Hand-over after the visit to the control-panel builder

They build machine control cabinets and need an open single-phase isolating transformer to feed contactor coils, relays and pilot lamps. They and two sister firms would take 30,000 a year.

**Electrical**
- Supply 120 V, +10 % at worst, 50 or 60 Hz. Output 150 VA continuous, set on site to 12 V or 24 V without soldering.
- At 120 V in, the output stays within 5 % of rated when hot at full load, and no more than 10 % above it unloaded.
- When a contactor pulls in, the load reaches 300 VA for 50 ms. The output must stay above 85 %.
- Temperature rise at most 55 K in 40 °C air, insulation class 105 °C.
- Test: 1,500 V AC for 60 s between input and output, and from each to the metalwork.

**Fit**
- It screws to an existing panel pattern, 73 x 80 mm, M4 or No. 10, driven from the front.
- Room: 110 x 110 mm on the panel, 90 mm high. Mass at most 3 kg.
- Their wires are up to 2.5 mm², with fork or ring lugs for M3.5 screws, up to 8 mm wide. All wiring is done from the front.
- A terminal must bear a 50 N pull on its wire, outward or upward, a 100 N push from a screwdriver and 0.8 N m of tightening.

**Surroundings**
- Locked cabinet, still air, some condensation. The installer fits the fuses and the earth wire. Some sites will add finger covers later, so leave a way to fix them.
- People work beside these cabinets, and they complained about hum.

**Price**
- Our factory cost should stay under 25 US dollars. They compare offers line by line.

## Design

**What the brief comes down to**

Full load is 6.25 A at 24 V or 12.5 A at 12 V. Two equal 12 V windings of 6.25 A each, linked in series or parallel, give both. The hard cases are heat in still air, the dip at 300 VA, and a hand pulling or pushing on an outer terminal.

**1. A welded E and I core**

A toroid would run cooler, but each of its turns must be shuttled through the hole, which is slow at 30,000 a year. An E and I core takes a coil wound beforehand on a bobbin. Two Es stamped face to face yield two Is from their windows, so the sheet is well used. Both choices serve the cost aim.

The core is 95.25 mm wide with a 31.75 mm centre leg, stacked 39 mm deep from 0.5 mm M400-50A.
- The next size down has a 28.6 mm leg and about a fifth less window. With the same turns, copper loss rises from 14 W to about 17 W on less surface, and the windings would pass 55 K.
- The next size up, at the same stack, scales the mass by 1.21 to about 2.9 kg. That leaves only 0.1 kg under the limit and costs more steel.

**2. Turns set by 50 Hz**

Net iron is 31.75 x 39 x 0.96 = 1,189 mm². With 328 turns, flux density is 120 / (4.44 x 50 x 328 x 0.001189) = 1.39 T, or 1.52 T at +10 %. At 60 Hz it is 1.16 T.

Each secondary has 35 turns: 120 x 35 / 328 = 12.8 V unloaded. Hot resistance takes about 1.1 V at full load, which leaves 11.7 V.

**3. Secondaries over the primary**

Input and output coils placed end to end on the leg would insulate easily. But leakage follows (gap + a third of both builds) / width of the gap. That is about 1.1 end to end, against (0.4 + 12.4 / 3) / 34 = 0.13 one over the other. End to end, leakage reactance is about 12 %, and a reactive 300 VA would pull the output below 85 %. So the windings are concentric.

- Primary: 0.72 mm wire, eight layers of 41 turns, 1.4 / 0.41 = 3.4 A/mm².
- Secondaries: 1.54 mm wire, three layers each, side by side over the primary, 6.25 / 1.86 = 3.4 A/mm².

**4. Keeping 120 V away from 12 V**

I set 4 mm of creepage between input and output. Solid tape margins 4.2 mm high fill both ends of the primary, and a 0.4 mm barrier covers primary and margins. The primary's leads must cross above the upper secondary, so they run in slots in the upper flange with a 0.5 mm aramid cover beneath. At that cover the barrier stops 0.5 mm short, and the path is 4.2 - 0.5 + 0.4 = 4.1 mm. All six leads are sleeved.

**5. Terminals beside the yoke, not on top**

A terminal block on top of the core would bring the tightened screw heads to 80.9 + 9 + 0.15 + 0.8 + 2.6 = 93.4 mm, over the 90 mm allowed. Instead the bobbin's upper flange reaches out on both sides of the I stack and carries a block on each. The screws then stay below the core's top.

One block design serves both sides, with four terminals at 15 mm pitch. An 8 mm lug leaves 7 mm to its neighbour. Input is on one side, output on the other, and two input-side terminals are spare. The output order is X4, X2, X3, X1, so every link joins neighbours: X2 to X3 for 24 V; X1 to X3 and X2 to X4 for 12 V. The links are loose accessories.

The blocks are separate from the bobbin because the terminals' tangs are spread from underneath, where the flange later closes the block.

**6. A hand on the outer screw**

A 50 N upward pull acts 17 mm outside the flange's thick root: 850 N mm on about 59.5 x 2 mm is 21 MPa if the whole width shares it. At a corner screw I estimate 35 MPa and 0.6 mm of lift, to be tested. Glass-filled nylon should bear this: PA66-GF30 V0, for which the nearest grade, PA6-GF30 V0, stands here. Five pegs hold each block. The worst peg sees an estimated 78 N on a weld of 3.14 x 3.5 x 1.6 = 17.6 mm², or 4.4 MPa. Under a push the flange rests on the coil's upper margin. That ends 9.8 mm inside the middle screws, so 100 N there gives 980 N mm, more than the pull; the stress at a corner screw must be worked out before release.

Each M3.5 screw runs in a brass insert standing 0.15 mm above the deck, so it clamps metal on metal. With 2.2 mm of tip below the insert, the screw can lift that far and keep its full thread. A blind well keeps the tip from the coil.

**7. Hum and damp**

A butt joint hums if it can move. TIG welds across both outer ends hold it shut, with 15.6 mm of steel between weld and coil. Bolts and brackets would add pieces. The coil is wedged in the windows with shims picked to fit, and the whole unit is impregnated and baked.

**8. The base**

A 1.5 mm DC01 plate is welded under the core. Four slots at 73.2 x 80.2 mm match the panel and lie clear of the blocks, so a driver reaches them from the front. It also has four short slots at 66 mm spacing and two long ones. The earth wire goes under a panel screw, with a toothed washer, not supplied, to cut through the paint.

**Making at 30,000 a year**
- Base and terminals: progressive dies. Even thickness, bends clear of holes.
- Core: stamped sheets, stacked, welded across their edges.
- Bobbin and blocks: injection moulded, with draft, side slides and a cored-out block.
- Windings, margins, barrier and wrap: wound on the bobbin.
- Slot cover, divider, liners, shims and labels: steel-rule dies.
- Bought: M3.5 x 8 screws, M3.5 x 5 inserts, sleeving, solder and filler wire.

**Assembly**
1. Heat-set the inserts, fit the terminals and spread their tangs. Weld both blocks to the bare bobbin, with an anvil under the flange.
2. Wind the primary with its margins. Slide in the slot cover and wind the barrier.
3. Fit the divider halves, wind both secondaries, wrap. Hook the leads through the terminals' eyes and solder.
4. Weld the E stack to the base. Stick in the liners, lower the coil, push in the shims.
5. Lay on the I stack, clamp and weld.
6. Impregnate and bake with threads and contacts masked, then test.
7. Run in the screws and stick on the labels.

**Check against the brief**
- Hot full-load voltage: met, 11.7 V, 2.5 % low of 5 % allowed. Unloaded: met, 12.8 V, 6.7 % high of 10 %.
- 300 VA dip: to be tested. At twice the rated current 12.8 - 2 x 1.1 = 10.6 V, 88 %, but a load that still takes 300 VA at the lowered voltage leaves hardly more than 85 %. If it falls short, a taller stack must allow fewer turns of thicker wire.
- 12 V or 24 V on site: met with loose links, which are not part of the unit.
- Rise of 55 K: to be tested at 120 V, missed by estimate at +10 %. About 14 W in copper and 5 W in iron over 0.045 m² gives some 36 K at the surface, and I estimate 50 K in the windings. The margin is thin. At +10 % the same load draws a tenth more current: 19 x 1.21 = 23 W, or some 60 K, a miss. The taller stack must be worked out for that.
- Class 105 °C and the 1,500 V test: to be tested.
- Room: met. 98 mm across the solder joints, 97 mm across the base, 81 mm high, within 110 x 110 x 90 mm.
- Mass: met, 2.4 kg of 3 kg.
- Panel pattern, lugs and front access: met, with slots at 73.2 x 80.2 mm for 73 x 80 mm, 8 mm lugs at 15 mm pitch and all screws facing forward.
- Wire pull, driver push and 0.8 N m: to be tested.
- Finger covers: met, with catches on the block's ends and a screw hole.
- Hum and condensation: to be tested.
- Cost: not costed. Scrapless sheets, one block design and a welded core serve it. Every piece and step has yet to be priced against the 25 dollars.

**Weak spots**
- Terminals are bare (IP00) until covers are fitted.
- A short at the output can draw up to about 200 A at 12 V while the windings are cold, and only the installer's fuses clear it. Their rating is still open, to be worked out and put on the label.
- The coil leaves 1.05 mm a side in the window for liner and shim, so winding tension needs watching.
- Welded and varnished, the unit is replaced whole.

design.py (build123d, millimetres) builds the pieces and their assembly, and ends with product, the parts list, where each made piece names the folder of its shop programs. Its other words: bodies: what moves as one, the first standing still; joins: how the copies of a body hold; joints: a tree, each at 0 in the pose drawn; stops: copies that meet at the end of a range; order: each copy with the way it comes from, and how far; show: about six seconds of the product at work; stands: false if it is held, hung or bolted down; mounted: what a wall, door or bench holds; set: formed after fitting; comes_out: pulls right out; in_place: wound, tied or threaded where it sits; yearly: how many are made in a year; spec: the ratings, loads, sizes and flows of such a product; tools: tool points with their payload.

FILE: design.py
"""Open control transformer, 150 VA, 120 V to 12/24 V, on a welded EI core."""
from math import cos, radians, sin, sqrt, tan

from build123d import *


# Core: scrapless laminations, butted and welded
CORE_W, STACK, LAMINATION = 95.25, 39, 0.5
TONGUE, LEG, WINDOW_H = CORE_W / 3, CORE_W / 6, CORE_W / 2
CORE_HOLE, CORE_HOLE_PITCH = 6, CORE_W - LEG
SEAM_W, SEAM_DEPTH = 7, 0.3  # weld grooves, notched into the sheets
BEAD_H, BEAD_OUT = 4, 0.8

# Base: slots for No. 10 or M4 panel screws
BASE_X, BASE_Y, BASE_T, BASE_R = 87.5, 97, 1.5, 0.8
NOTCH_W, NOTCH_RUN = 40, 1.5
SLOT_W, SLOT_L, SLOT_X, SLOT_YS = 5.5, 9.6, 36.6, (40.1, 33)
LONG_SLOT_L, LONG_SLOT_R = 51, 2

# Bobbin: EI bobbin, its bore 0.5 to 0.9 over tongue and stack
BOBBIN_H, BOBBIN_DRAFT = 47.3, 0.5
BORE_PLAY, BORE_R = 0.5, 0.4
TUBE = (21.1, 17.5, 1.7)  # half length, half width, corner radius
FLANGE_W = 62.4
FOOT_L, FOOT_T, FOOT_R = 86.5, 1.2, 14
SHELF_L, SHELF_T, SHELF_R, SHELF_TOP = 91.8, 2, 2, 45.9
PLINTH_L, PLINTH_W = 46.6, 45  # the shelf's thick root round the tube
LEAD_SLOT_W = 2.6

# Coil: outlines as half length, half width, corner radius; the turns bow outside the windows
# Each winding is drawn as its room, which in the windows is its build and 8% or more for bow
PRIMARY_TURNS, PRIMARY_WIRE = 328, 0.72  # AWG 21, 0.79 enamelled: eight layers of 41 with 0.025 film and tape, 33.2 x 6.6
SECONDARY_TURNS, SECONDARY_WIRE = 35, 1.54  # AWG 14.5, 1.59 enamelled: three layers of 11 2/3 with 0.025 film, 20.1 x 4.8
PRIMARY = (30.5, 24.7, 10)
BARRIER_T, WRAP_T = 0.4, 0.4
BARRIER = tuple(size + BARRIER_T for size in PRIMARY)
SECONDARY = (40, 30.3, 19.3)
COIL_Z, COIL_H = 1.5, 42.1
MARGIN = 4.2  # solid tape at both ends of the primary: 4.1 or more of creepage round the barrier
PAPER_T, DIVIDER_GAP = 0.5, 3.2  # slot cover and divider
COVER_BACK, COVER_FRONT, COVER_W = 16, 43, 56
SECONDARY_H = COIL_H / 2 - PAPER_T
TENT = ((0, 0), (10, 0), (18, 3), (COIL_H, 3))  # height, and how far the leads lift the wrap; even in its upper half
RIDGE_ZS, RIDGE_R, RIDGE_H = (2.2, 5.4, 8.6), 1.5, 0.3
LINER_L, LINER_H, LINER_T = 44, 47.3, 0.25
SHIM_L, SHIM_H, SHIM_T = 46, 40.5, 0.8
CUT_R = 0.8

# Leads: the windings' own ends, each sleeved from inside its winding to the shelf's edge
LEAD_R, LEAD_ROOT = 3, 2  # bends leave 1.4 diameters or more inside, which the enamel bears
LEAD_INSET, LEAD_STANDOFF, LEAD_SUNK = 1.4, 1.2, 1.15  # from a winding's end, from its face and from the shelf's top
PRIMARY_FAN, PRIMARY_RISERS = 25, {"H1": 22.5, "H2": 28.5}  # the slots' angle, and the x of start and finish
FINISH_Y, FINISH_RUN = 6, 4.5  # where a secondary's last turn lifts off, and its run to the bend
SLEEVING = {PRIMARY_WIRE: (2, 1), SECONDARY_WIRE: (2.2, 1.7)}  # outside and bore

# Terminal block: x counts from the row of screws
ROW_X, POLE_PITCH = 40.3, 15
POLE_YS = [(i - 1.5) * POLE_PITCH for i in range(4)]
LEAD_YS = dict(zip(("X4", "X2", "X3", "X1"), POLE_YS), H2=POLE_YS[0], H1=POLE_YS[-1])
BLOCK_FRONT, BLOCK_BACK, BLOCK_W, BLOCK_R, BLOCK_DRAFT = 5.3, -16.7, 62, 1.8, 1
DECK_H, CROWN_H, CROWN_FRONT, CROWN_BACK, BACK_H = 9, 11.5, -4.7, -14.5, 10
CHANNEL_W, BAY_W, EDGE_R = 13, 8.4, 0.5
BAY = ((2.4, 0), (3.4, 1), (3.4, 3.2), (4.2, 5.5), (4.2, CROWN_H))  # x and z of the wall behind a solder tab
CATCH_X, CATCH_W, CATCH_H, CATCH_OUT = -7.7, 5.8, 6.5, 1.1
GUIDE_OUT, GUIDE_T, GUIDE_H, GUIDE_PITCH = 3.6, 1.2, 5.5, 48
BOSS_X, COVER_HOLE = -11.2, 2.5
WALL, HOLLOW_FRONT, PIER_W, PIER_BACK, SEAT_BACK, SEAT_H, BOSS_D = 1.6, 2, 8.4, -4.2, -7.8, 3, 4.3
WELL_D, WELL_DEPTH, TIP_D, TIP_DEPTH = 4.8, 5.9, 4, 7.7  # the insert's hole, and room under it for the screw's tip

# Pegs of the shelf, welded into sockets of the block: shear joints with MELT of interference a side as moulded
PEGS = [(1.4, -POLE_PITCH), (1.4, 0), (1.4, POLE_PITCH), (-12.6, -26.9), (-12.6, 26.9)]
PEG_D, PEG_H, PEG_LEAD, WELD_L, MELT = 3.5, 7.4, 0.4, 1.6, 0.2
SOCKET_D, SOCKET_DEPTH, SOCKET_BOSS = 4.1, 7.8, 7

# Insert: its head stands proud of the deck, so that the screw clamps metal on metal
INSERT_L, INSERT_HEAD_D, INSERT_HEAD_H, INSERT_PROUD = 5, 6.4, 0.75, 0.15

# Terminal
PLATE_T, PLATE_W, PLATE_FLAT, PLATE_BEND_R, PLATE_PLAY = 0.8, 8, 4.2, 1, 0.2
TAB_W, TAB_L, TAB_ANGLE = 2.4, 6.4, 80
EYE_W, EYE_HOLE, EYE_CHAMFER = 3.8, 2, 1.1  # the lead is hooked through it
TANG_W, TANG_L, TANG_PLAY, TANG_MOUTH = 5, 4.4, 0.3, 0.6
PRONG_W, PRONG_L, SPLAY = 1.3, 2.5, 1.5  # the tang's forked end, which a wedge spreads under the seat
PLATE_HOLE = 3.9  # ISO 273 clearance for M3.5
HOOK_R, HOOK_X = 0.6, 5.95  # inside radius of the lead's stripped end, and its centre along the tab
HOOK_ARC = {SECONDARY_WIRE: 180, PRIMARY_WIRE: 270}
SOLDER_D, SOLDER_TOP, SOLDER_NECK = {SECONDARY_WIRE: 4.3, PRIMARY_WIRE: 4.1}, 0.7, 0.7

# Screw: ISO 7045 M3.5 x 8, run back to take a wire
SCREW_D, SCREW_PITCH, SCREW_L = 3.5, 0.6, 8
HEAD_D, HEAD_H, HEAD_RIM = 7, 2.6, 1.4
RECESS_D, RECESS_W, RECESS_DEPTH = 3.9, 0.8, 1.9
OPENING = 1.5

# Labels, without their print
LABEL_W, LABEL_T, RATING_L, NOTICE_L, NOTICE_Z, NOTICE_GAP = 24.4, 0.1, 76, 31.8, 43.3, 0.2

# Ratings: each secondary gives 12.8 V unloaded and 11.7 V hot at full load; 1.16 T at 60 Hz, 1.39 T at 50 Hz
VA, VOLTS, HZ, LOWEST_HZ, PRIMARY_AMPS, SECONDARY_AMPS = 150, 120, 60, 50, 1.4, 6.25

# Heights in the product, and places that follow from the sizes
BOBBIN_Z = BASE_T + LEG
YOKE_Z = BOBBIN_Z + WINDOW_H
BLOCK_Z = BOBBIN_Z + SHELF_TOP
PLATE_Z = BLOCK_Z + DECK_H + INSERT_PROUD
TANG_X = -PLATE_FLAT - PLATE_BEND_R - PLATE_T / 2
SLOT_Z = SHELF_TOP - LEAD_SUNK - COIL_Z
UPPER_Z, COVER_Z = SECONDARY_H + PAPER_T, COIL_H - PAPER_T
EYE_X = TAB_L - EYE_W / 2
TAB_ROOT = Vector(PLATE_FLAT + PLATE_BEND_R * sin(radians(TAB_ANGLE)), 0, PLATE_BEND_R * (cos(radians(TAB_ANGLE)) - 1))
TAB = Location(TAB_ROOT, (0, TAB_ANGLE, 0))  # x runs down the tab's inner face


def outline(half_l, half_w, radius, tent=0):
    """One turn of the coil, lifted toward -x by tent."""
    with BuildSketch() as turn, Locations((-tent / 2, 0)):
        RectangleRounded(2 * half_l + tent, 2 * half_w, radius)
    return turn.sketch


def wire_of(lead):
    return PRIMARY_WIRE if lead in PRIMARY_RISERS else SECONDARY_WIRE


def tab_of(lead):
    return Pos(ROW_X, LEAD_YS[lead], PLATE_Z - BOBBIN_Z - COIL_Z) * TAB


def lead_end(lead):
    """The knee at which a lead leaves its slot in the shelf, and three points of its hook through the tab's eye."""
    centre = (tab_of(lead) * Pos(HOOK_X, 0, PLATE_T / 2)).position
    wire = wire_of(lead)
    hook = [centre + Vector(0, 0, HOOK_R + wire / 2).rotate(Axis.Y, share * HOOK_ARC[wire] - TAB_ANGLE) for share in (0, 0.5, 1)]
    return Vector(hook[0].X - (hook[0].Z - SLOT_Z) / tan(radians(TAB_ANGLE)), centre.Y, SLOT_Z), hook


def lead_route(lead):
    """A lead's corners, from inside its winding up to its slot and along that to the knee."""
    knee, _ = lead_end(lead)
    side = 1 if knee.Y > 0 else -1
    if lead in PRIMARY_RISERS:  # through the upper margin
        x = PRIMARY_RISERS[lead]
        points = [Vector(x, knee.Y - side * (knee.X - x) * tan(radians(PRIMARY_FAN)), COIL_H - MARGIN - LEAD_ROOT)]
    elif lead == "X2":  # from the foot, on the barrier, under the turns
        points = [Vector(BARRIER[0] + LEAD_STANDOFF, y, LEAD_INSET) for y in (0, knee.Y)]
    elif lead == "X3":  # from the inner layer's top turn
        points = [Vector(BARRIER[0] + LEAD_STANDOFF, knee.Y, COIL_H - MARGIN)]
    else:  # the finishes rise from the divider, outside the turns
        half_l, half_w, radius = SECONDARY
        centre = Vector(half_l - radius, side * (half_w - radius), SECONDARY_H - LEAD_INSET if lead == "X1" else UPPER_Z + LEAD_INSET)
        out = Vector(sqrt((radius + LEAD_STANDOFF) ** 2 - (knee.Y - centre.Y) ** 2), knee.Y - centre.Y)
        back = out.normalized().rotate(Axis.Z, -side * 90) * FINISH_RUN
        points = [Vector(half_l - LEAD_ROOT, side * FINISH_Y, centre.Z), centre + out + back, centre + out]
    return [*points, Vector(points[-1].X, points[-1].Y, SLOT_Z), knee]


def strand(diameter, points, hook=None):
    with BuildPart() as rod:
        with BuildLine() as path:
            FilletPolyline(*points, radius=LEAD_R)
            if hook:
                ThreePointArc(*hook)
        with BuildSketch(Plane(points[0], z_dir=points[1] - points[0])):
            Circle(diameter / 2)
        sweep(path=path.wire())
    return rod.part


def lead_wire(lead):
    first, *rest = lead_route(lead)
    _, hook = lead_end(lead)
    return strand(wire_of(lead), [first + (first - rest[0]).normalized() * LEAD_ROOT, *rest, hook[0]], hook)


def sleeve_room(lead, bore=False):
    *points, knee = lead_route(lead)
    outside, inside = SLEEVING[wire_of(lead)]
    return strand(inside if bore else outside, [*points, knee + (points[-1] - knee).normalized() * LEAD_R])


def tube_section():
    """The bobbin's tube, drafted both ways from the split of the slides at y = 0."""
    half_l, half_w, radius = TUBE
    ridge = half_l + half_w * tan(radians(BOBBIN_DRAFT))
    with BuildSketch() as section:
        Polygon((ridge, 0), (half_l, half_w), (-half_l, half_w), (-ridge, 0), (-half_l, -half_w), (half_l, -half_w), align=None)
        fillet([corner for corner in section.vertices() if abs(corner.Y) > radius], radius)
    return section.sketch


def winding_room(reach):
    """The drafted channel between the bobbin's flanges, out to reach."""
    slope = tan(radians(BOBBIN_DRAFT))
    rises = [(y, (FLANGE_W / 2 - abs(y)) * slope) for y in (-reach, 0, reach)]
    with BuildPart() as room:
        with BuildSketch(Plane.YZ):
            Polygon(*[(y, FOOT_T + rise) for y, rise in rises], *[(-y, SHELF_TOP - SHELF_T - rise) for y, rise in rises], align=None)
        extrude(amount=reach, both=True)
        extrude(tube_section(), BOBBIN_H, mode=Mode.SUBTRACT)
        on_tube = room.edges().filter_by_position(Axis.X, -TONGUE, TONGUE).filter_by_position(Axis.Y, -TONGUE, TONGUE)
        fillet(on_tube.filter_by(Axis.Z, reverse=True), EDGE_R)
    return room.part


def weld_seams():
    """The shallow grooves in which the welds cross the joint of E and I."""
    radius = SEAM_W**2 / (8 * SEAM_DEPTH) + SEAM_DEPTH / 2
    with BuildSketch() as seams:
        with PolarLocations(CORE_W / 2 + radius - SEAM_DEPTH, 2):
            Circle(radius)
    return seams.sketch


def die_cut(length, width, thickness):
    with BuildPart() as sheet:
        with BuildSketch():
            RectangleRounded(length, width, CUT_R)
        extrude(amount=thickness)
    return sheet.part


def base_corners():
    """The base's outline, notched back to the core's ends for the welds."""
    quarter = [(BASE_X / 2, BASE_Y / 2), (NOTCH_W / 2 + NOTCH_RUN, BASE_Y / 2), (NOTCH_W / 2, CORE_W / 2)]
    half = quarter + [(-x, y) for x, y in reversed(quarter)]
    return half + [(-x, -y) for x, y in half]


def make_base():
    with BuildPart() as base:
        with BuildSketch() as plan:
            Polygon(*base_corners(), align=None)
            fillet(plan.vertices(), BASE_R)
            for y in SLOT_YS:
                with GridLocations(2 * SLOT_X, 2 * y, 2, 2):
                    SlotOverall(SLOT_L, SLOT_W, mode=Mode.SUBTRACT)
            with GridLocations(2 * SLOT_X, 0, 2, 1):
                RectangleRounded(SLOT_W, LONG_SLOT_L, LONG_SLOT_R, mode=Mode.SUBTRACT)
        extrude(amount=BASE_T)
    return base.part


def make_e_stack():
    with BuildPart() as stack:
        with BuildSketch(Plane.YZ):
            Rectangle(CORE_W, LEG + WINDOW_H, align=(Align.CENTER, Align.MIN))
            with Locations((0, LEG + WINDOW_H / 2)), GridLocations(TONGUE + LEG, 0, 2, 1):
                Rectangle(LEG, WINDOW_H, mode=Mode.SUBTRACT)
            with Locations((0, LEG / 2)), GridLocations(CORE_HOLE_PITCH, 0, 2, 1):
                Circle(CORE_HOLE / 2, mode=Mode.SUBTRACT)
            add(Pos(0, LEG + WINDOW_H) * weld_seams(), mode=Mode.SUBTRACT)
        extrude(amount=STACK / 2, both=True)
    return stack.part


def make_i_stack():
    with BuildPart() as stack:
        with BuildSketch(Plane.YZ):
            Rectangle(CORE_W, LEG, align=(Align.CENTER, Align.MIN))
            with Locations((0, LEG / 2)), GridLocations(CORE_HOLE_PITCH, 0, 2, 1):
                Circle(CORE_HOLE / 2, mode=Mode.SUBTRACT)
            add(weld_seams(), mode=Mode.SUBTRACT)
        extrude(amount=STACK / 2, both=True)
    return stack.part


def make_weld_bead():
    """Joins an end of the core to the base's edge."""
    with BuildPart() as bead:
        with BuildSketch(Plane.YZ):
            with BuildLine():
                crown = SagittaArc((0, 0), (0, BEAD_H), -BEAD_OUT)
                Line(crown @ 1, crown @ 0)
            make_face()
        extrude(amount=STACK / 2, both=True)
    return bead.part


def pin(root, height, lead_in):
    """A drafted peg, or the core of its socket, rounded at the root."""
    tip = root - (height - lead_in - EDGE_R) * tan(radians(BOBBIN_DRAFT))
    with BuildPart() as peg:
        with BuildSketch(Plane.XZ):
            with BuildLine():
                side = Polyline((root, EDGE_R), (tip, height - lead_in), (tip - lead_in, height), (0, height), (0, 0), (root + EDGE_R, 0))
                RadiusArc(side @ 1, side @ 0, EDGE_R)
            make_face()
        revolve()
    return peg.part


def make_bobbin(melt=0):
    """As welded; the mould's pegs are thicker by melt a side."""
    with BuildPart() as bobbin:
        with BuildSketch():
            RectangleRounded(FOOT_L, FLANGE_W, FOOT_R)
        extrude(amount=SHELF_TOP / 2)
        with BuildSketch(Plane.XY.offset(SHELF_TOP)):
            RectangleRounded(SHELF_L, FLANGE_W, SHELF_R)
        extrude(amount=-SHELF_TOP / 2)
        with BuildSketch(Plane.XY.offset(SHELF_TOP)):
            RectangleRounded(PLINTH_L, PLINTH_W, SHELF_R)
        extrude(amount=BOBBIN_H - SHELF_TOP, taper=BOBBIN_DRAFT)
        with BuildSketch(Plane.XY.offset(BOBBIN_H)):  # a slot for each lead
            for lead in LEAD_YS:
                riser, knee = (Vector(point.X, point.Y) * (1 if lead in PRIMARY_RISERS else -1) for point in lead_route(lead)[-2:])
                SlotCenterPoint(knee, riser, LEAD_SLOT_W)
        extrude(amount=-BOBBIN_H / 2, mode=Mode.SUBTRACT)
        add(winding_room(SHELF_L), mode=Mode.SUBTRACT)
        with BuildSketch(Plane.XY.offset(BOBBIN_H / 2)):
            RectangleRounded(STACK + BORE_PLAY, TONGUE + BORE_PLAY, BORE_R)
        extrude(amount=BOBBIN_H / 2, both=True, taper=-BOBBIN_DRAFT, mode=Mode.SUBTRACT)
        with Locations([(side * (ROW_X + x), y, SHELF_TOP) for side in (1, -1) for x, y in PEGS]):
            add(pin(PEG_D / 2 + melt, PEG_H, PEG_LEAD))
    return bobbin.part


def tang_slots():
    """Slots through the deck, their mouths bevelled for the bend of the tang."""
    back, front = TANG_X - (PLATE_T + TANG_PLAY) / 2, TANG_X + (PLATE_T + TANG_PLAY) / 2
    with BuildPart() as slots:
        with BuildSketch(*[Plane.XZ.offset(y) for y in POLE_YS]), Locations((0, DECK_H)):
            Polygon((back, 0), (back, -SEAT_H), (front, -SEAT_H), (front, -TANG_MOUTH), (front + TANG_MOUTH, 0), align=None)
        extrude(amount=(TANG_W + TANG_PLAY) / 2, both=True)
    return slots.part


def tab_bays(reach):
    """The notches in the block's front, out to reach."""
    with BuildPart() as bays:
        with BuildSketch(*[Plane.XZ.offset(y) for y in POLE_YS]):
            Polygon(*BAY, (reach, CROWN_H), (reach, 0), align=None)
        extrude(amount=BAY_W / 2, both=True)
    return bays.part


def make_terminal_block(melt=0):
    """As welded; the mould's sockets are narrower by melt a side."""
    from_left, from_right = (Align.MIN, Align.CENTER), (Align.MAX, Align.CENTER)
    slope = tan(radians(BLOCK_DRAFT))
    with BuildPart() as block:
        with BuildSketch(), Locations((BLOCK_BACK, 0)):
            RectangleRounded(BLOCK_FRONT - BLOCK_BACK, BLOCK_W, BLOCK_R, align=from_left)
        extrude(amount=CROWN_H, taper=BLOCK_DRAFT)
        add(tab_bays(BLOCK_W), mode=Mode.SUBTRACT)
        with BuildSketch(Plane.XY.offset(DECK_H)):  # deck, notches for the terminals, middle channel
            with Locations((CROWN_FRONT, 0)):
                Rectangle(BLOCK_W, BLOCK_W, align=from_left)
            with Locations([(TANG_X - PLATE_T / 2 - PLATE_PLAY, y) for y in POLE_YS]):
                Rectangle(PLATE_W, PLATE_W + 2 * PLATE_PLAY, align=from_left)
            Rectangle(BLOCK_W, CHANNEL_W)
        extrude(amount=CROWN_H - DECK_H, mode=Mode.SUBTRACT)
        with BuildSketch(Plane.XZ):  # bevel toward the core
            Polygon((BLOCK_BACK, BACK_H), (CROWN_BACK, CROWN_H), (BLOCK_BACK, CROWN_H), align=None)
        extrude(amount=BLOCK_W / 2, both=True, mode=Mode.SUBTRACT)
        with BuildSketch() as hollow:  # cored out from below round a pier for each terminal and a boss for each peg
            with Locations((BLOCK_BACK + WALL, 0)):
                Rectangle(HOLLOW_FRONT - BLOCK_BACK - WALL, BLOCK_W - 2 * WALL, align=from_left)
            with Locations([(PIER_BACK, y) for y in POLE_YS]):
                Rectangle(BLOCK_W, PIER_W, align=from_left, mode=Mode.SUBTRACT)
            with Locations(PEGS):
                Rectangle(SOCKET_BOSS, SOCKET_BOSS, mode=Mode.SUBTRACT)
            fillet(hollow.vertices(), WALL / 2)
        extrude(amount=DECK_H - WALL, taper=BLOCK_DRAFT, mode=Mode.SUBTRACT)
        fillet(block.edges(Select.LAST).group_by(Axis.Z)[-1], EDGE_R)
        near, far = CHANNEL_W / 2 + WALL, PEGS[-1][1] - SOCKET_BOSS / 2 - WALL / 2
        with BuildSketch(Plane.XY.offset(DECK_H - WALL)):
            with Locations(((CROWN_BACK + SEAT_BACK) / 2, 0)), GridLocations(0, near + far, 1, 2):
                RectangleRounded(SEAT_BACK - CROWN_BACK - EDGE_R, far - near, WALL / 2)
        extrude(amount=CROWN_H - DECK_H, taper=BLOCK_DRAFT, mode=Mode.SUBTRACT)
        with BuildSketch(), Locations((BOSS_X, 0)):  # boss
            Circle(BOSS_D / 2)
        extrude(amount=DECK_H - WALL, taper=-BLOCK_DRAFT)
        for x, y in PEGS:  # sockets: a guide that traps the flash, the weld, and a core up to the roof
            with Locations((x, y)):
                add(pin(SOCKET_D / 2, PEG_H - PEG_LEAD - WELD_L, MELT), mode=Mode.SUBTRACT)
                add(pin(PEG_D / 2 - melt, SOCKET_DEPTH if x > CROWN_FRONT else CROWN_H - WALL, MELT), mode=Mode.SUBTRACT)
        with Locations([(0, y, DECK_H) for y in POLE_YS]):  # blind wells for the inserts
            CounterBoreHole(WELL_D / 2, INSERT_HEAD_D / 2 + PLATE_PLAY / 2, INSERT_HEAD_H - INSERT_PROUD, WELL_DEPTH)
            Hole(TIP_D / 2, TIP_DEPTH)
        with BuildSketch(Plane.XY.offset(DECK_H)), Locations((BOSS_X, 0)):  # hole for an accessory's screw
            Circle(COVER_HOLE / 2)
        extrude(amount=-TIP_DEPTH, taper=BLOCK_DRAFT, mode=Mode.SUBTRACT)
        with BuildSketch(Plane.XY.offset(DECK_H)):  # seats that the tangs are staked against
            with Locations([(SEAT_BACK, y) for y in POLE_YS]):
                Rectangle(PIER_BACK - SEAT_BACK + EDGE_R, PIER_W, align=from_left)
        extrude(amount=-SEAT_H, taper=BLOCK_DRAFT)
        add(tang_slots(), mode=Mode.SUBTRACT)
        for side in (1, -1):
            for z, out in ((CROWN_H - CATCH_H, CATCH_OUT), (CROWN_H, 0)):  # ramped catch for a finger cover
                with BuildSketch(Plane.XY.offset(z)), Locations((CATCH_X, side * (BLOCK_W + out - EDGE_R) / 2)):
                    Rectangle(CATCH_W - 2 * z * slope, out + EDGE_R)
            loft()
            for z, out in ((0, GUIDE_OUT), (GUIDE_H, GUIDE_OUT - GUIDE_H * slope), (BACK_H, 0)):  # rib that guides the I stack in
                with BuildSketch(Plane.XY.offset(z)), Locations((BLOCK_BACK + EDGE_R, side * GUIDE_PITCH / 2)):
                    Rectangle(out + EDGE_R, GUIDE_T + 2 * (BACK_H - z) * slope, align=from_right)
            loft(ruled=True)
    return block.part


def tab_flank():
    """Half of the solder tab, as half widths and lengths from its bend."""
    neck, eye, shoulder = TAB_W / 2, EYE_W / 2, TAB_L - EYE_W + EYE_CHAMFER
    return [(neck, 0), (neck, shoulder - eye + neck), (eye, shoulder), (eye, TAB_L - EYE_CHAMFER), (eye - EYE_CHAMFER, TAB_L)]


def tang_flank(splay):
    """Half of the forked tang, likewise."""
    outer, inner, fork = TANG_W / 2, TANG_W / 2 - PRONG_W, TANG_L - PRONG_L
    return [(outer, 0), (outer, fork), (outer + splay, TANG_L), (inner + splay, TANG_L), (inner, fork)]


def make_terminal(splay=SPLAY):
    """As staked; it is stamped with no splay."""
    with BuildPart() as terminal:
        with BuildSketch():
            Rectangle(2 * PLATE_FLAT, PLATE_W)
            Circle(PLATE_HOLE / 2, mode=Mode.SUBTRACT)
        extrude(amount=PLATE_T)
        for side, width, angle, flank in ((1, TAB_W, TAB_ANGLE, tab_flank()), (-1, TANG_W, 90, tang_flank(splay))):
            bend = Axis((side * PLATE_FLAT, 0, -PLATE_BEND_R), (0, side, 0))
            with BuildSketch(Plane((side * PLATE_FLAT, 0, PLATE_T / 2), x_dir=(0, 1, 0), z_dir=(side, 0, 0))):
                Rectangle(width, PLATE_T)
            revolve(axis=bend, revolution_arc=angle)
            half = [(side * (PLATE_FLAT + along), -side * across) for across, along in flank]
            with BuildSketch(mode=Mode.PRIVATE) as leg:
                Polygon(*half, *[(x, -y) for x, y in reversed(half)], align=None)
            extrude(leg.sketch.rotate(bend, angle), PLATE_T)
        with Locations(TAB * Pos(EYE_X, 0, PLATE_T)):
            Hole(EYE_HOLE / 2, PLATE_T)
    return terminal.part


def band(outside, inside, bottom, height, leads=()):
    """A layer of the coil between two outlines, wound round the sleeves of the leads."""
    with BuildPart() as layer:
        with BuildSketch(Plane.XY.offset(bottom)):
            add(outside)
            add(inside, mode=Mode.SUBTRACT)
        extrude(amount=height)
        for lead in leads:
            add(sleeve_room(lead), mode=Mode.SUBTRACT)
    return layer.part


def make_primary():
    """H1 to H2; with its even count of layers it starts and finishes under the shelf."""
    with BuildPart() as winding:
        add(band(outline(*PRIMARY), tube_section(), MARGIN, COIL_H - 2 * MARGIN, ("H1", "H2")))
        add([lead_wire("H1"), lead_wire("H2")])
    return winding.part


def margin(bottom, leads=()):
    """Tape that fills the channel from the primary's end turns to a flange."""
    with BuildPart() as tape:
        add(band(outline(*PRIMARY), tube_section(), bottom, 2 * MARGIN, leads))
        add(Pos(0, 0, -COIL_Z) * winding_room(SHELF_L), mode=Mode.INTERSECT)
    return tape.part


def make_lower_margin():
    return margin(-MARGIN)


def make_upper_margin():
    return margin(COIL_H - MARGIN, ("H1", "H2"))


def make_slot_cover():
    """Closes the primary's lead slots from below, where they cross the upper secondary."""
    with BuildPart() as cover:
        with BuildSketch():
            with Locations((COVER_BACK, 0)):
                Rectangle(COVER_FRONT - COVER_BACK, COVER_W, align=(Align.MIN, Align.CENTER))
            add(outline(*PRIMARY), mode=Mode.SUBTRACT)
        extrude(amount=PAPER_T)
    return cover.part


def make_barrier():
    return band(outline(*BARRIER), outline(*PRIMARY), 0, COIL_H) - Pos(0, 0, COVER_Z) * make_slot_cover()


def make_divider():
    """Half of the washer between the secondaries; the X2 lead rises through a gap between the halves."""
    with BuildPart() as divider:
        with BuildSketch():
            with Locations([(side * SHELF_L / 2, side * LEAD_YS["X2"] + DIVIDER_GAP / 2) for side in (1, -1)]):
                Rectangle(SHELF_L, FLANGE_W, align=(Align.CENTER, Align.MIN))
            add(outline(*SECONDARY), mode=Mode.INTERSECT)
            add(outline(*BARRIER), mode=Mode.SUBTRACT)
        extrude(amount=PAPER_T)
    return divider.part


def secondary(bottom, start, finish):
    """One 12 V winding, whose turns ride over the X2 lead."""
    with BuildSketch() as eye:
        add(outline(*BARRIER))
        with Locations((BARRIER[0], LEAD_YS["X2"])):
            SlotCenterToCenter(2 * LEAD_STANDOFF, SLEEVING[SECONDARY_WIRE][0])
    with BuildPart() as winding:
        add(band(outline(*SECONDARY), eye.sketch, bottom, SECONDARY_H, (start, finish)))
        add([lead_wire(start), lead_wire(finish)])
    return winding.part


def make_lower_secondary():
    """Starts at the foot with X2 and finishes at the divider with X1; wound the other way round, so that X1 and X3 are in phase."""
    return secondary(0, "X2", "X1")


def make_upper_secondary():
    """Starts at the shelf with X3 and finishes at the divider with X4."""
    return secondary(UPPER_Z, "X3", "X4")


def make_wrap():
    with BuildPart() as wrap:
        half_l, half_w, radius = (size + WRAP_T - RIDGE_R for size in SECONDARY)
        turn = outline(half_l + RIDGE_H, half_w - RIDGE_H / 4, radius - RIDGE_H).wire()
        for z in RIDGE_ZS:  # creases in the tape
            with BuildSketch(Plane.XZ), Locations((half_l + RIDGE_H, z)):
                Circle(RIDGE_R)
            sweep(path=Pos(0, 0, z) * turn)
        for grow, mode in ((WRAP_T, Mode.ADD), (0, Mode.SUBTRACT)):
            for z, tent in TENT:
                with BuildSketch(Plane.XY.offset(z)):
                    add(outline(*(size + grow for size in SECONDARY), tent))
            loft(ruled=True, mode=mode)
        add([Pos(0, 0, COVER_Z) * make_slot_cover(), *[Rot(0, 0, 180) * sleeve_room(lead) for lead in ("X1", "X4")]], mode=Mode.SUBTRACT)
    return wrap.part


def make_liner():
    return die_cut(LINER_L, LINER_H, LINER_T)


def make_shim():
    return die_cut(SHIM_L, SHIM_H, SHIM_T)


def make_rating_label():
    return die_cut(LABEL_W, RATING_L, LABEL_T)


def make_notice_label():
    return die_cut(LABEL_W, NOTICE_L, LABEL_T)


def make_sleeve(lead):
    return sleeve_room(lead) - sleeve_room(lead, bore=True)


def make_solder(lead):
    """The drop round a tab's eye and the hook of its lead; x runs down the tab."""
    radius = SOLDER_D[wire_of(lead)] / 2
    with BuildPart() as drop:
        with BuildSketch(Plane.XY.offset(PLATE_T / 2)):
            with BuildLine():
                flank = Spline((SOLDER_TOP, SOLDER_NECK), (EYE_X, radius), tangents=((1, 0), (1, 0)))
                belly = Line(flank @ 1, (HOOK_X, radius))
                end = TangentArc(belly @ 1, (HOOK_X + radius, 0), tangent=(1, 0))
                Polyline(end @ 1, (SOLDER_TOP, 0), flank @ 0)
            make_face()
        revolve(axis=Axis((0, 0, PLATE_T / 2), (1, 0, 0)))
        add(TAB.inverse() * make_terminal(), mode=Mode.SUBTRACT)
        add(tab_of(lead).inverse() * lead_wire(lead), mode=Mode.SUBTRACT)
    return drop.part


def make_insert():
    with BuildPart() as insert:  # the knurl, 5.4 across, melts into the well's wall and is left off
        for diameter, length in ((INSERT_HEAD_D, INSERT_HEAD_H), (WELL_D, INSERT_L)):
            with BuildSketch():
                Circle(diameter / 2)
            extrude(amount=-length)
        Hole(SCREW_D / 2)
    return insert.part


def make_screw():
    with BuildPart() as screw:
        with BuildSketch(Plane.XZ) as profile:
            with BuildLine():
                side = Polyline((0, HEAD_H), (0, -SCREW_L), (SCREW_D / 2, -SCREW_L), (SCREW_D / 2, 0), (HEAD_D / 2, 0), (HEAD_D / 2, HEAD_RIM))
                TangentArc(side @ 0, side @ 1, tangent=(1, 0))
            make_face()
            fillet(profile.vertices().group_by(Axis.X)[-1], HEAD_RIM / 2)
        revolve()
        for plane in (Plane.XZ, Plane.YZ):  # cross recess PH2, as two crossed slots
            with BuildSketch(plane):
                floor = HEAD_H - RECESS_DEPTH
                Polygon((-RECESS_W, floor), (RECESS_W, floor), (RECESS_D / 2, HEAD_H), (-RECESS_D / 2, HEAD_H), align=None)
            extrude(amount=RECESS_W / 2, both=True, mode=Mode.SUBTRACT)
    return screw.part


# Terminals 1 to 4 are X4, X2, X3, X1; 5 is H2, 8 is H1; 6 and 7 are spare.
# The installer links X2 to X3 for 24 V, or X1 to X3 and X2 to X4 for 12 V; the loose links are left off
POLES = [Rot(0, 0, turn) * Pos(ROW_X, y, PLATE_Z) for turn in (180, 0) for y in POLE_YS]

if __name__ == "__main__":
    coil = Pos(0, 0, BOBBIN_Z + COIL_Z)
    sides = [Rot(0, 0, 180), Rot(0, 0, 0)]
    upright, window_y = Rot(90, 0, 0), CORE_W / 2 - LEG
    block, terminal, screw, insert = make_terminal_block(), make_terminal(), make_screw(), make_insert()
    bead, divider, liner, shim, notice = make_weld_bead(), make_divider(), make_liner(), make_shim(), make_notice_label()
    heavy_solder, fine_solder = make_solder("X1"), make_solder("H1")
    assembly = Compound(children=[
        make_base(),  # Base-1
        Pos(0, 0, BASE_T) * make_e_stack(),  # E stack-1
        Pos(0, 0, YOKE_Z) * make_i_stack(),  # I stack-1
        *[side * Pos(0, CORE_W / 2, 0) * bead for side in sides],  # Weld bead
        Pos(0, 0, BOBBIN_Z) * make_bobbin(),  # Bobbin-1
        coil * make_primary(),  # Primary winding-1
        coil * make_lower_margin(),  # Lower margin-1
        coil * make_upper_margin(),  # Upper margin-1
        coil * Pos(0, 0, COVER_Z) * make_slot_cover(),  # Slot cover-1
        coil * make_barrier(),  # Barrier-1
        *[coil * side * Pos(0, 0, SECONDARY_H) * divider for side in sides],  # Divider
        coil * sides[0] * make_lower_secondary(),  # Lower secondary winding-1
        coil * sides[0] * make_upper_secondary(),  # Upper secondary winding-1
        coil * make_wrap(),  # Wrap-1
        *[side * Pos(ROW_X, 0, BLOCK_Z) * block for side in sides],  # Terminal block
        *[pole * insert for pole in POLES],  # Insert
        *[pole * terminal for pole in POLES],  # Terminal
        *[pole * Pos(0, 0, PLATE_T + OPENING) * screw for pole in POLES],  # Terminal screw
        *[pole * TAB * heavy_solder for pole in POLES[:4]],  # Secondary solder
        *[pole * TAB * fine_solder for pole in POLES[4::3]],  # Primary solder
        coil * make_sleeve("H1"),  # Start sleeve-1
        coil * make_sleeve("H2"),  # Finish sleeve-1
        coil * sides[0] * make_sleeve("X1"),  # X1 sleeve-1
        coil * sides[0] * make_sleeve("X2"),  # X2 sleeve-1
        coil * sides[0] * make_sleeve("X3"),  # X3 sleeve-1
        coil * sides[0] * make_sleeve("X4"),  # X4 sleeve-1
        *[side * Pos(0, window_y, BOBBIN_Z + LINER_H / 2) * upright * liner for side in sides],  # Window liner
        *[side * Pos(0, window_y - LINER_T, BOBBIN_Z + COIL_Z + SHIM_H / 2) * upright * shim for side in sides],  # Shim
        Pos(0, 0, YOKE_Z + LEG) * make_rating_label(),  # Rating label-1
        *[Pos(0, -CORE_W / 2, NOTICE_Z + way * (NOTICE_L + NOTICE_GAP) / 2) * upright * notice for way in (1, -1)],  # Notice label
    ])

NUMBERS = range(1, len(POLES) + 1)
SHUT, OUT = (360 * lift / SCREW_PITCH for lift in (-OPENING, SCREW_L - OPENING + SCREW_PITCH))
WIRING = [("Upper secondary winding-1", 1, "Secondary solder-1"), ("Lower secondary winding-1", 2, "Secondary solder-2"),
          ("Upper secondary winding-1", 3, "Secondary solder-3"), ("Lower secondary winding-1", 4, "Secondary solder-4"),
          ("Primary winding-1", 5, "Primary solder-1"), ("Primary winding-1", 8, "Primary solder-2")]
UP = [0, 0, 1]

product = {
    "name": "Industrial control transformer, 150 VA, 120 V to 12/24 V",
    "yearly": 30000,
    "pieces": {
        "Base": {"folder": "base", "material": "steel DC01", "finish": "#1c1a18 paint"},
        "E stack": {"folder": "e_stack", "material": "electrical steel M400-50A", "finish": "#262a28 varnish"},
        "I stack": {"folder": "i_stack", "material": "electrical steel M400-50A", "finish": "#262a28 varnish"},
        "Bobbin": {"folder": "bobbin", "material": "PA6-GF30 V0", "finish": "black plastic"},
        "Terminal block": {"folder": "terminal_block", "material": "PA6-GF30 V0", "finish": "black plastic"},
        "Primary winding": {"folder": "primary", "material": "copper winding", "finish": "copper"},
        "Lower secondary winding": {"folder": "lower_secondary", "material": "copper winding", "finish": "copper"},
        "Upper secondary winding": {"folder": "upper_secondary", "material": "copper winding", "finish": "copper"},
        "Barrier": {"folder": "barrier", "material": "insulation winding", "finish": "#d8c9a0 plastic"},
        "Lower margin": {"folder": "lower_margin", "material": "insulation winding", "finish": "#d8c9a0 plastic"},
        "Upper margin": {"folder": "upper_margin", "material": "insulation winding", "finish": "#d8c9a0 plastic"},
        "Slot cover": {"folder": "slot_cover", "material": "aramid paper", "finish": "black plastic"},
        "Divider": {"folder": "divider", "material": "pressboard", "finish": "#d8c9a0 plastic"},
        "Wrap": {"folder": "wrap", "material": "insulation winding", "finish": "black plastic"},
        "Window liner": {"folder": "liner", "material": "aramid paper", "finish": "black plastic"},
        "Shim": {"folder": "shim", "material": "pressboard", "finish": "black plastic"},
        "Terminal": {"folder": "terminal", "material": "brass C260", "finish": "tin", "set": True},
        "Rating label": {"folder": "rating_label", "material": "polyester film", "finish": "white plastic"},
        "Notice label": {"folder": "notice_label", "material": "polyester film", "finish": "white plastic"},
        "Terminal screw": {"bought": "pan head screw M3.5 x 8, cross recess, zinc plated", "material": "steel", "finish": "zinc steel",
                           "threads": [{"male": True, "d": SCREW_D, "pitch": SCREW_PITCH, "from": [0, 0, 0], "to": [0, 0, -SCREW_L]}]},
        "Insert": {"bought": "heat-set insert M3.5 x 5, headed, knurled brass", "material": "brass", "finish": "brass",
                   "threads": [{"male": False, "d": SCREW_D, "pitch": SCREW_PITCH, "from": [0, 0, 0], "to": [0, 0, -INSERT_L]}]},
        # Filler and solder are bought as wire; each copy is the bead or drop that it leaves
        "Weld bead": {"bought": "TIG filler ER70S-2", "material": "steel", "finish": "steel", "grams": 0.7},
        "Secondary solder": {"bought": "solder Sn99Cu1, flux cored", "material": "solder", "finish": "tin", "grams": 0.2},
        "Primary solder": {"bought": "solder Sn99Cu1, flux cored, fine", "material": "solder", "finish": "tin", "grams": 0.2},
        **{f"{end} sleeve": {"bought": f"silicone glass-braid sleeving AWG 18, 4 kV, cut for the {end.lower()} lead",
                             "material": "silicone", "finish": "black rubber", "grams": 0.1} for end in ("Start", "Finish")},
        **{f"X{n} sleeve": {"bought": f"silicone glass-braid sleeving AWG 14, thin wall, cut for the X{n} lead",
                            "material": "silicone", "finish": "black rubber", "grams": 0.1} for n in (1, 2, 3, 4)},
    },
    "bodies": {"frame": ["Base-1"], **{f"screw {n}": [f"Terminal screw-{n}"] for n in NUMBERS}},
    "joins": [
        ["E stack-1", "Base-1", "weld"], ["I stack-1", "E stack-1", "weld"],  # TIG, across both ends of the core
        *[[f"Weld bead-{n}", on, "weld"] for n in (1, 2) for on in ("E stack-1", "Base-1")],
        *[[f"Terminal block-{n}", "Bobbin-1", "weld"] for n in (1, 2)],  # ultrasonic, at five pegs, with an anvil under the bare shelf
        *[[f"Insert-{n}", f"Terminal block-{(n + 3) // 4}", "press"] for n in NUMBERS],  # pressed in hot and held by the knurl
        *[[f"Terminal-{n}", f"Terminal block-{(n + 3) // 4}", "stake"] for n in NUMBERS],
        *[[winding, f"Terminal-{n}", "solder"] for winding, n, _ in WIRING],  # hooked through the eye first, and soldered from outside
        *[[solder, f"Terminal-{n}", "solder"] for _, n, solder in WIRING],
        ["Primary winding-1", "Bobbin-1", "glue"], ["Barrier-1", "Primary winding-1", "glue"], ["Bobbin-1", "E stack-1", "glue"],
        *[[f"{which} secondary winding-1", tape, "glue"] for which in ("Lower", "Upper") for tape in ("Barrier-1", "Wrap-1")],
        *[[f"{which} margin-1", on, "glue"] for which in ("Lower", "Upper") for on in ("Bobbin-1", "Barrier-1")],
        *[[f"Divider-{n}", f"{which} secondary winding-1", "glue"] for n in (1, 2) for which in ("Lower", "Upper")],
        *[[f"{end} sleeve-1", "Primary winding-1", "glue"] for end in ("Start", "Finish")],
        *[[f"X{n} sleeve-1", f"{which} secondary winding-1", "glue"] for n, which in enumerate(("Lower", "Lower", "Upper", "Upper"), 1)],
        ["Slot cover-1", "Upper secondary winding-1", "glue"],
        *[[f"Shim-{n}", on, "glue"] for n in (1, 2) for on in ("Wrap-1", f"Window liner-{n}")],
        # Self-adhesive liners and labels
        *[[f"Window liner-{n}", "E stack-1", "glue"] for n in (1, 2)],
        ["Rating label-1", "I stack-1", "glue"], ["Notice label-1", "I stack-1", "glue"],
        ["Notice label-1", "E stack-1", "glue"], ["Notice label-2", "E stack-1", "glue"],
    ],
    "joints": [{"name": f"clamp {n}", "type": "screw", "on": "frame", "moves": f"screw {n}", "at": list(pole.position), "axis": UP,
                "pitch": SCREW_PITCH, "range": [SHUT, OUT], "comes_out": True} for n, pole in zip(NUMBERS, POLES)],
    "stops": [{"joint": f"clamp {n}", "at": SHUT, "between": [f"Terminal screw-{n}", f"Terminal-{n}"]} for n in NUMBERS],
    "order": [
        *[{"group": f"block {block}", "steps": [
            {"put": [f"Terminal block-{block}"]},
            {"put": [f"Insert-{n}" for n in numbers], "from": UP, "travel": 15},
            *[{"put": [f"Terminal-{n}"], "from": UP, "travel": 15} for n in numbers],
        ]} for block, numbers in ((1, NUMBERS[:4]), (2, NUMBERS[4:]))],
        {"group": "coil", "steps": [
            {"put": ["Bobbin-1"]},
            *[{"put": [f"@block {block}"], "from": UP, "travel": 15} for block in (1, 2)],
            # Each sleeve is slipped over its wire's free end, then laid into its slot from below
            {"put": ["Start sleeve-1"], "in_place": "threaded"},
            *[{"put": [f"{piece}-1"], "in_place": "wound"} for piece in ("Lower margin", "Upper margin", "Primary winding")],  # together, layer by layer
            {"put": ["Finish sleeve-1"], "in_place": "threaded"},
            {"put": ["Slot cover-1"], "from": [1, 0, 0], "travel": 35},
            {"put": ["Barrier-1"], "in_place": "wound"},
            {"put": ["X2 sleeve-1", "X3 sleeve-1"], "in_place": "threaded"},
            # A split cheek of the winder backs the divider until the lower secondary is taped
            *[{"put": [f"Divider-{n}"], "from": [0, way, 0], "travel": 45} for n, way in ((1, -1), (2, 1))],
            *[{"put": [f"{which} secondary winding-1"], "in_place": "wound"} for which in ("Lower", "Upper")],
            {"put": ["X1 sleeve-1", "X4 sleeve-1"], "in_place": "threaded"},
            {"put": ["Wrap-1"], "in_place": "wound"},
            {"put": [solder for _, _, solder in WIRING], "in_place": "poured"},  # melted on with an iron
        ]},
        {"put": ["Base-1"]},
        {"put": ["E stack-1"], "from": UP, "travel": 20},
        {"put": ["Weld bead-1", "Weld bead-2"], "in_place": "poured"},  # melted on with the torch
        {"put": ["Window liner-1", "Window liner-2"], "from": UP, "travel": 55},
        {"put": ["@coil"], "from": UP, "travel": 60},
        {"put": ["Shim-1", "Shim-2"], "from": [1, 0, 0], "travel": 75},  # the coil's round corners lead them in
        {"put": ["I stack-1"], "from": UP, "travel": 25},
        {"put": [f"Terminal screw-{n}" for n in NUMBERS], "from": UP, "travel": 15},
        {"put": ["Rating label-1"], "from": UP, "travel": 10},
        *[{"put": [f"Notice label-{n}"], "from": [0, -1, 0], "travel": 10} for n in (1, 2)],
    ],
    "show": [
        {"move": {f"clamp {n}": SHUT for n in (5, 8)}, "seconds": 2},
        {"move": {f"clamp {n}": SHUT for n in (1, 2, 3, 4)}, "seconds": 2},
        {"move": {f"clamp {n}": 0 for _, n, _ in WIRING}, "seconds": 2},
    ],
    # An open unit for a locked cabinet: the installer fuses it, and earths it at a panel screw, whose toothed washer cuts through the coat
    "stands": False, "mounted": ["Base-1"],
    "spec": {
        "volts": VOLTS, "amps": PRIMARY_AMPS, "hz": HZ, "watts": VA, "watts_lost": 19, "ka": 0.2, "cooling": "AN", "ip": 0,  # ka: the 12 V output shorted
        "size": [None, CORE_W, 81.28], "grams": 2400,
        "mates": [["E stack-1", "EI core 96"], ["Bobbin-1", "EI bobbin 96"],
                  ["Base-1", f"panel slots {2 * SLOT_X} x {2 * SLOT_YS[0]}"], ["Insert-1", "M3.5x0.6"], ["Insert-8", "M3.5x0.6"]],
        "loads": [{"on": "Terminal-8", "newtons": 50, "way": [1, 0, 0]}, {"on": "Terminal screw-8", "newtons": 50, "way": UP},  # pulls on a wire
                  {"on": "Terminal screw-8", "newtons": 100, "way": [0, 0, -1]}, {"joint": "clamp 8", "newton_metres": 0.8}],  # the screwdriver
        "swap": {"pull": UP, "grip": "I stack-1", "live": False, "tools": True},
    },
}
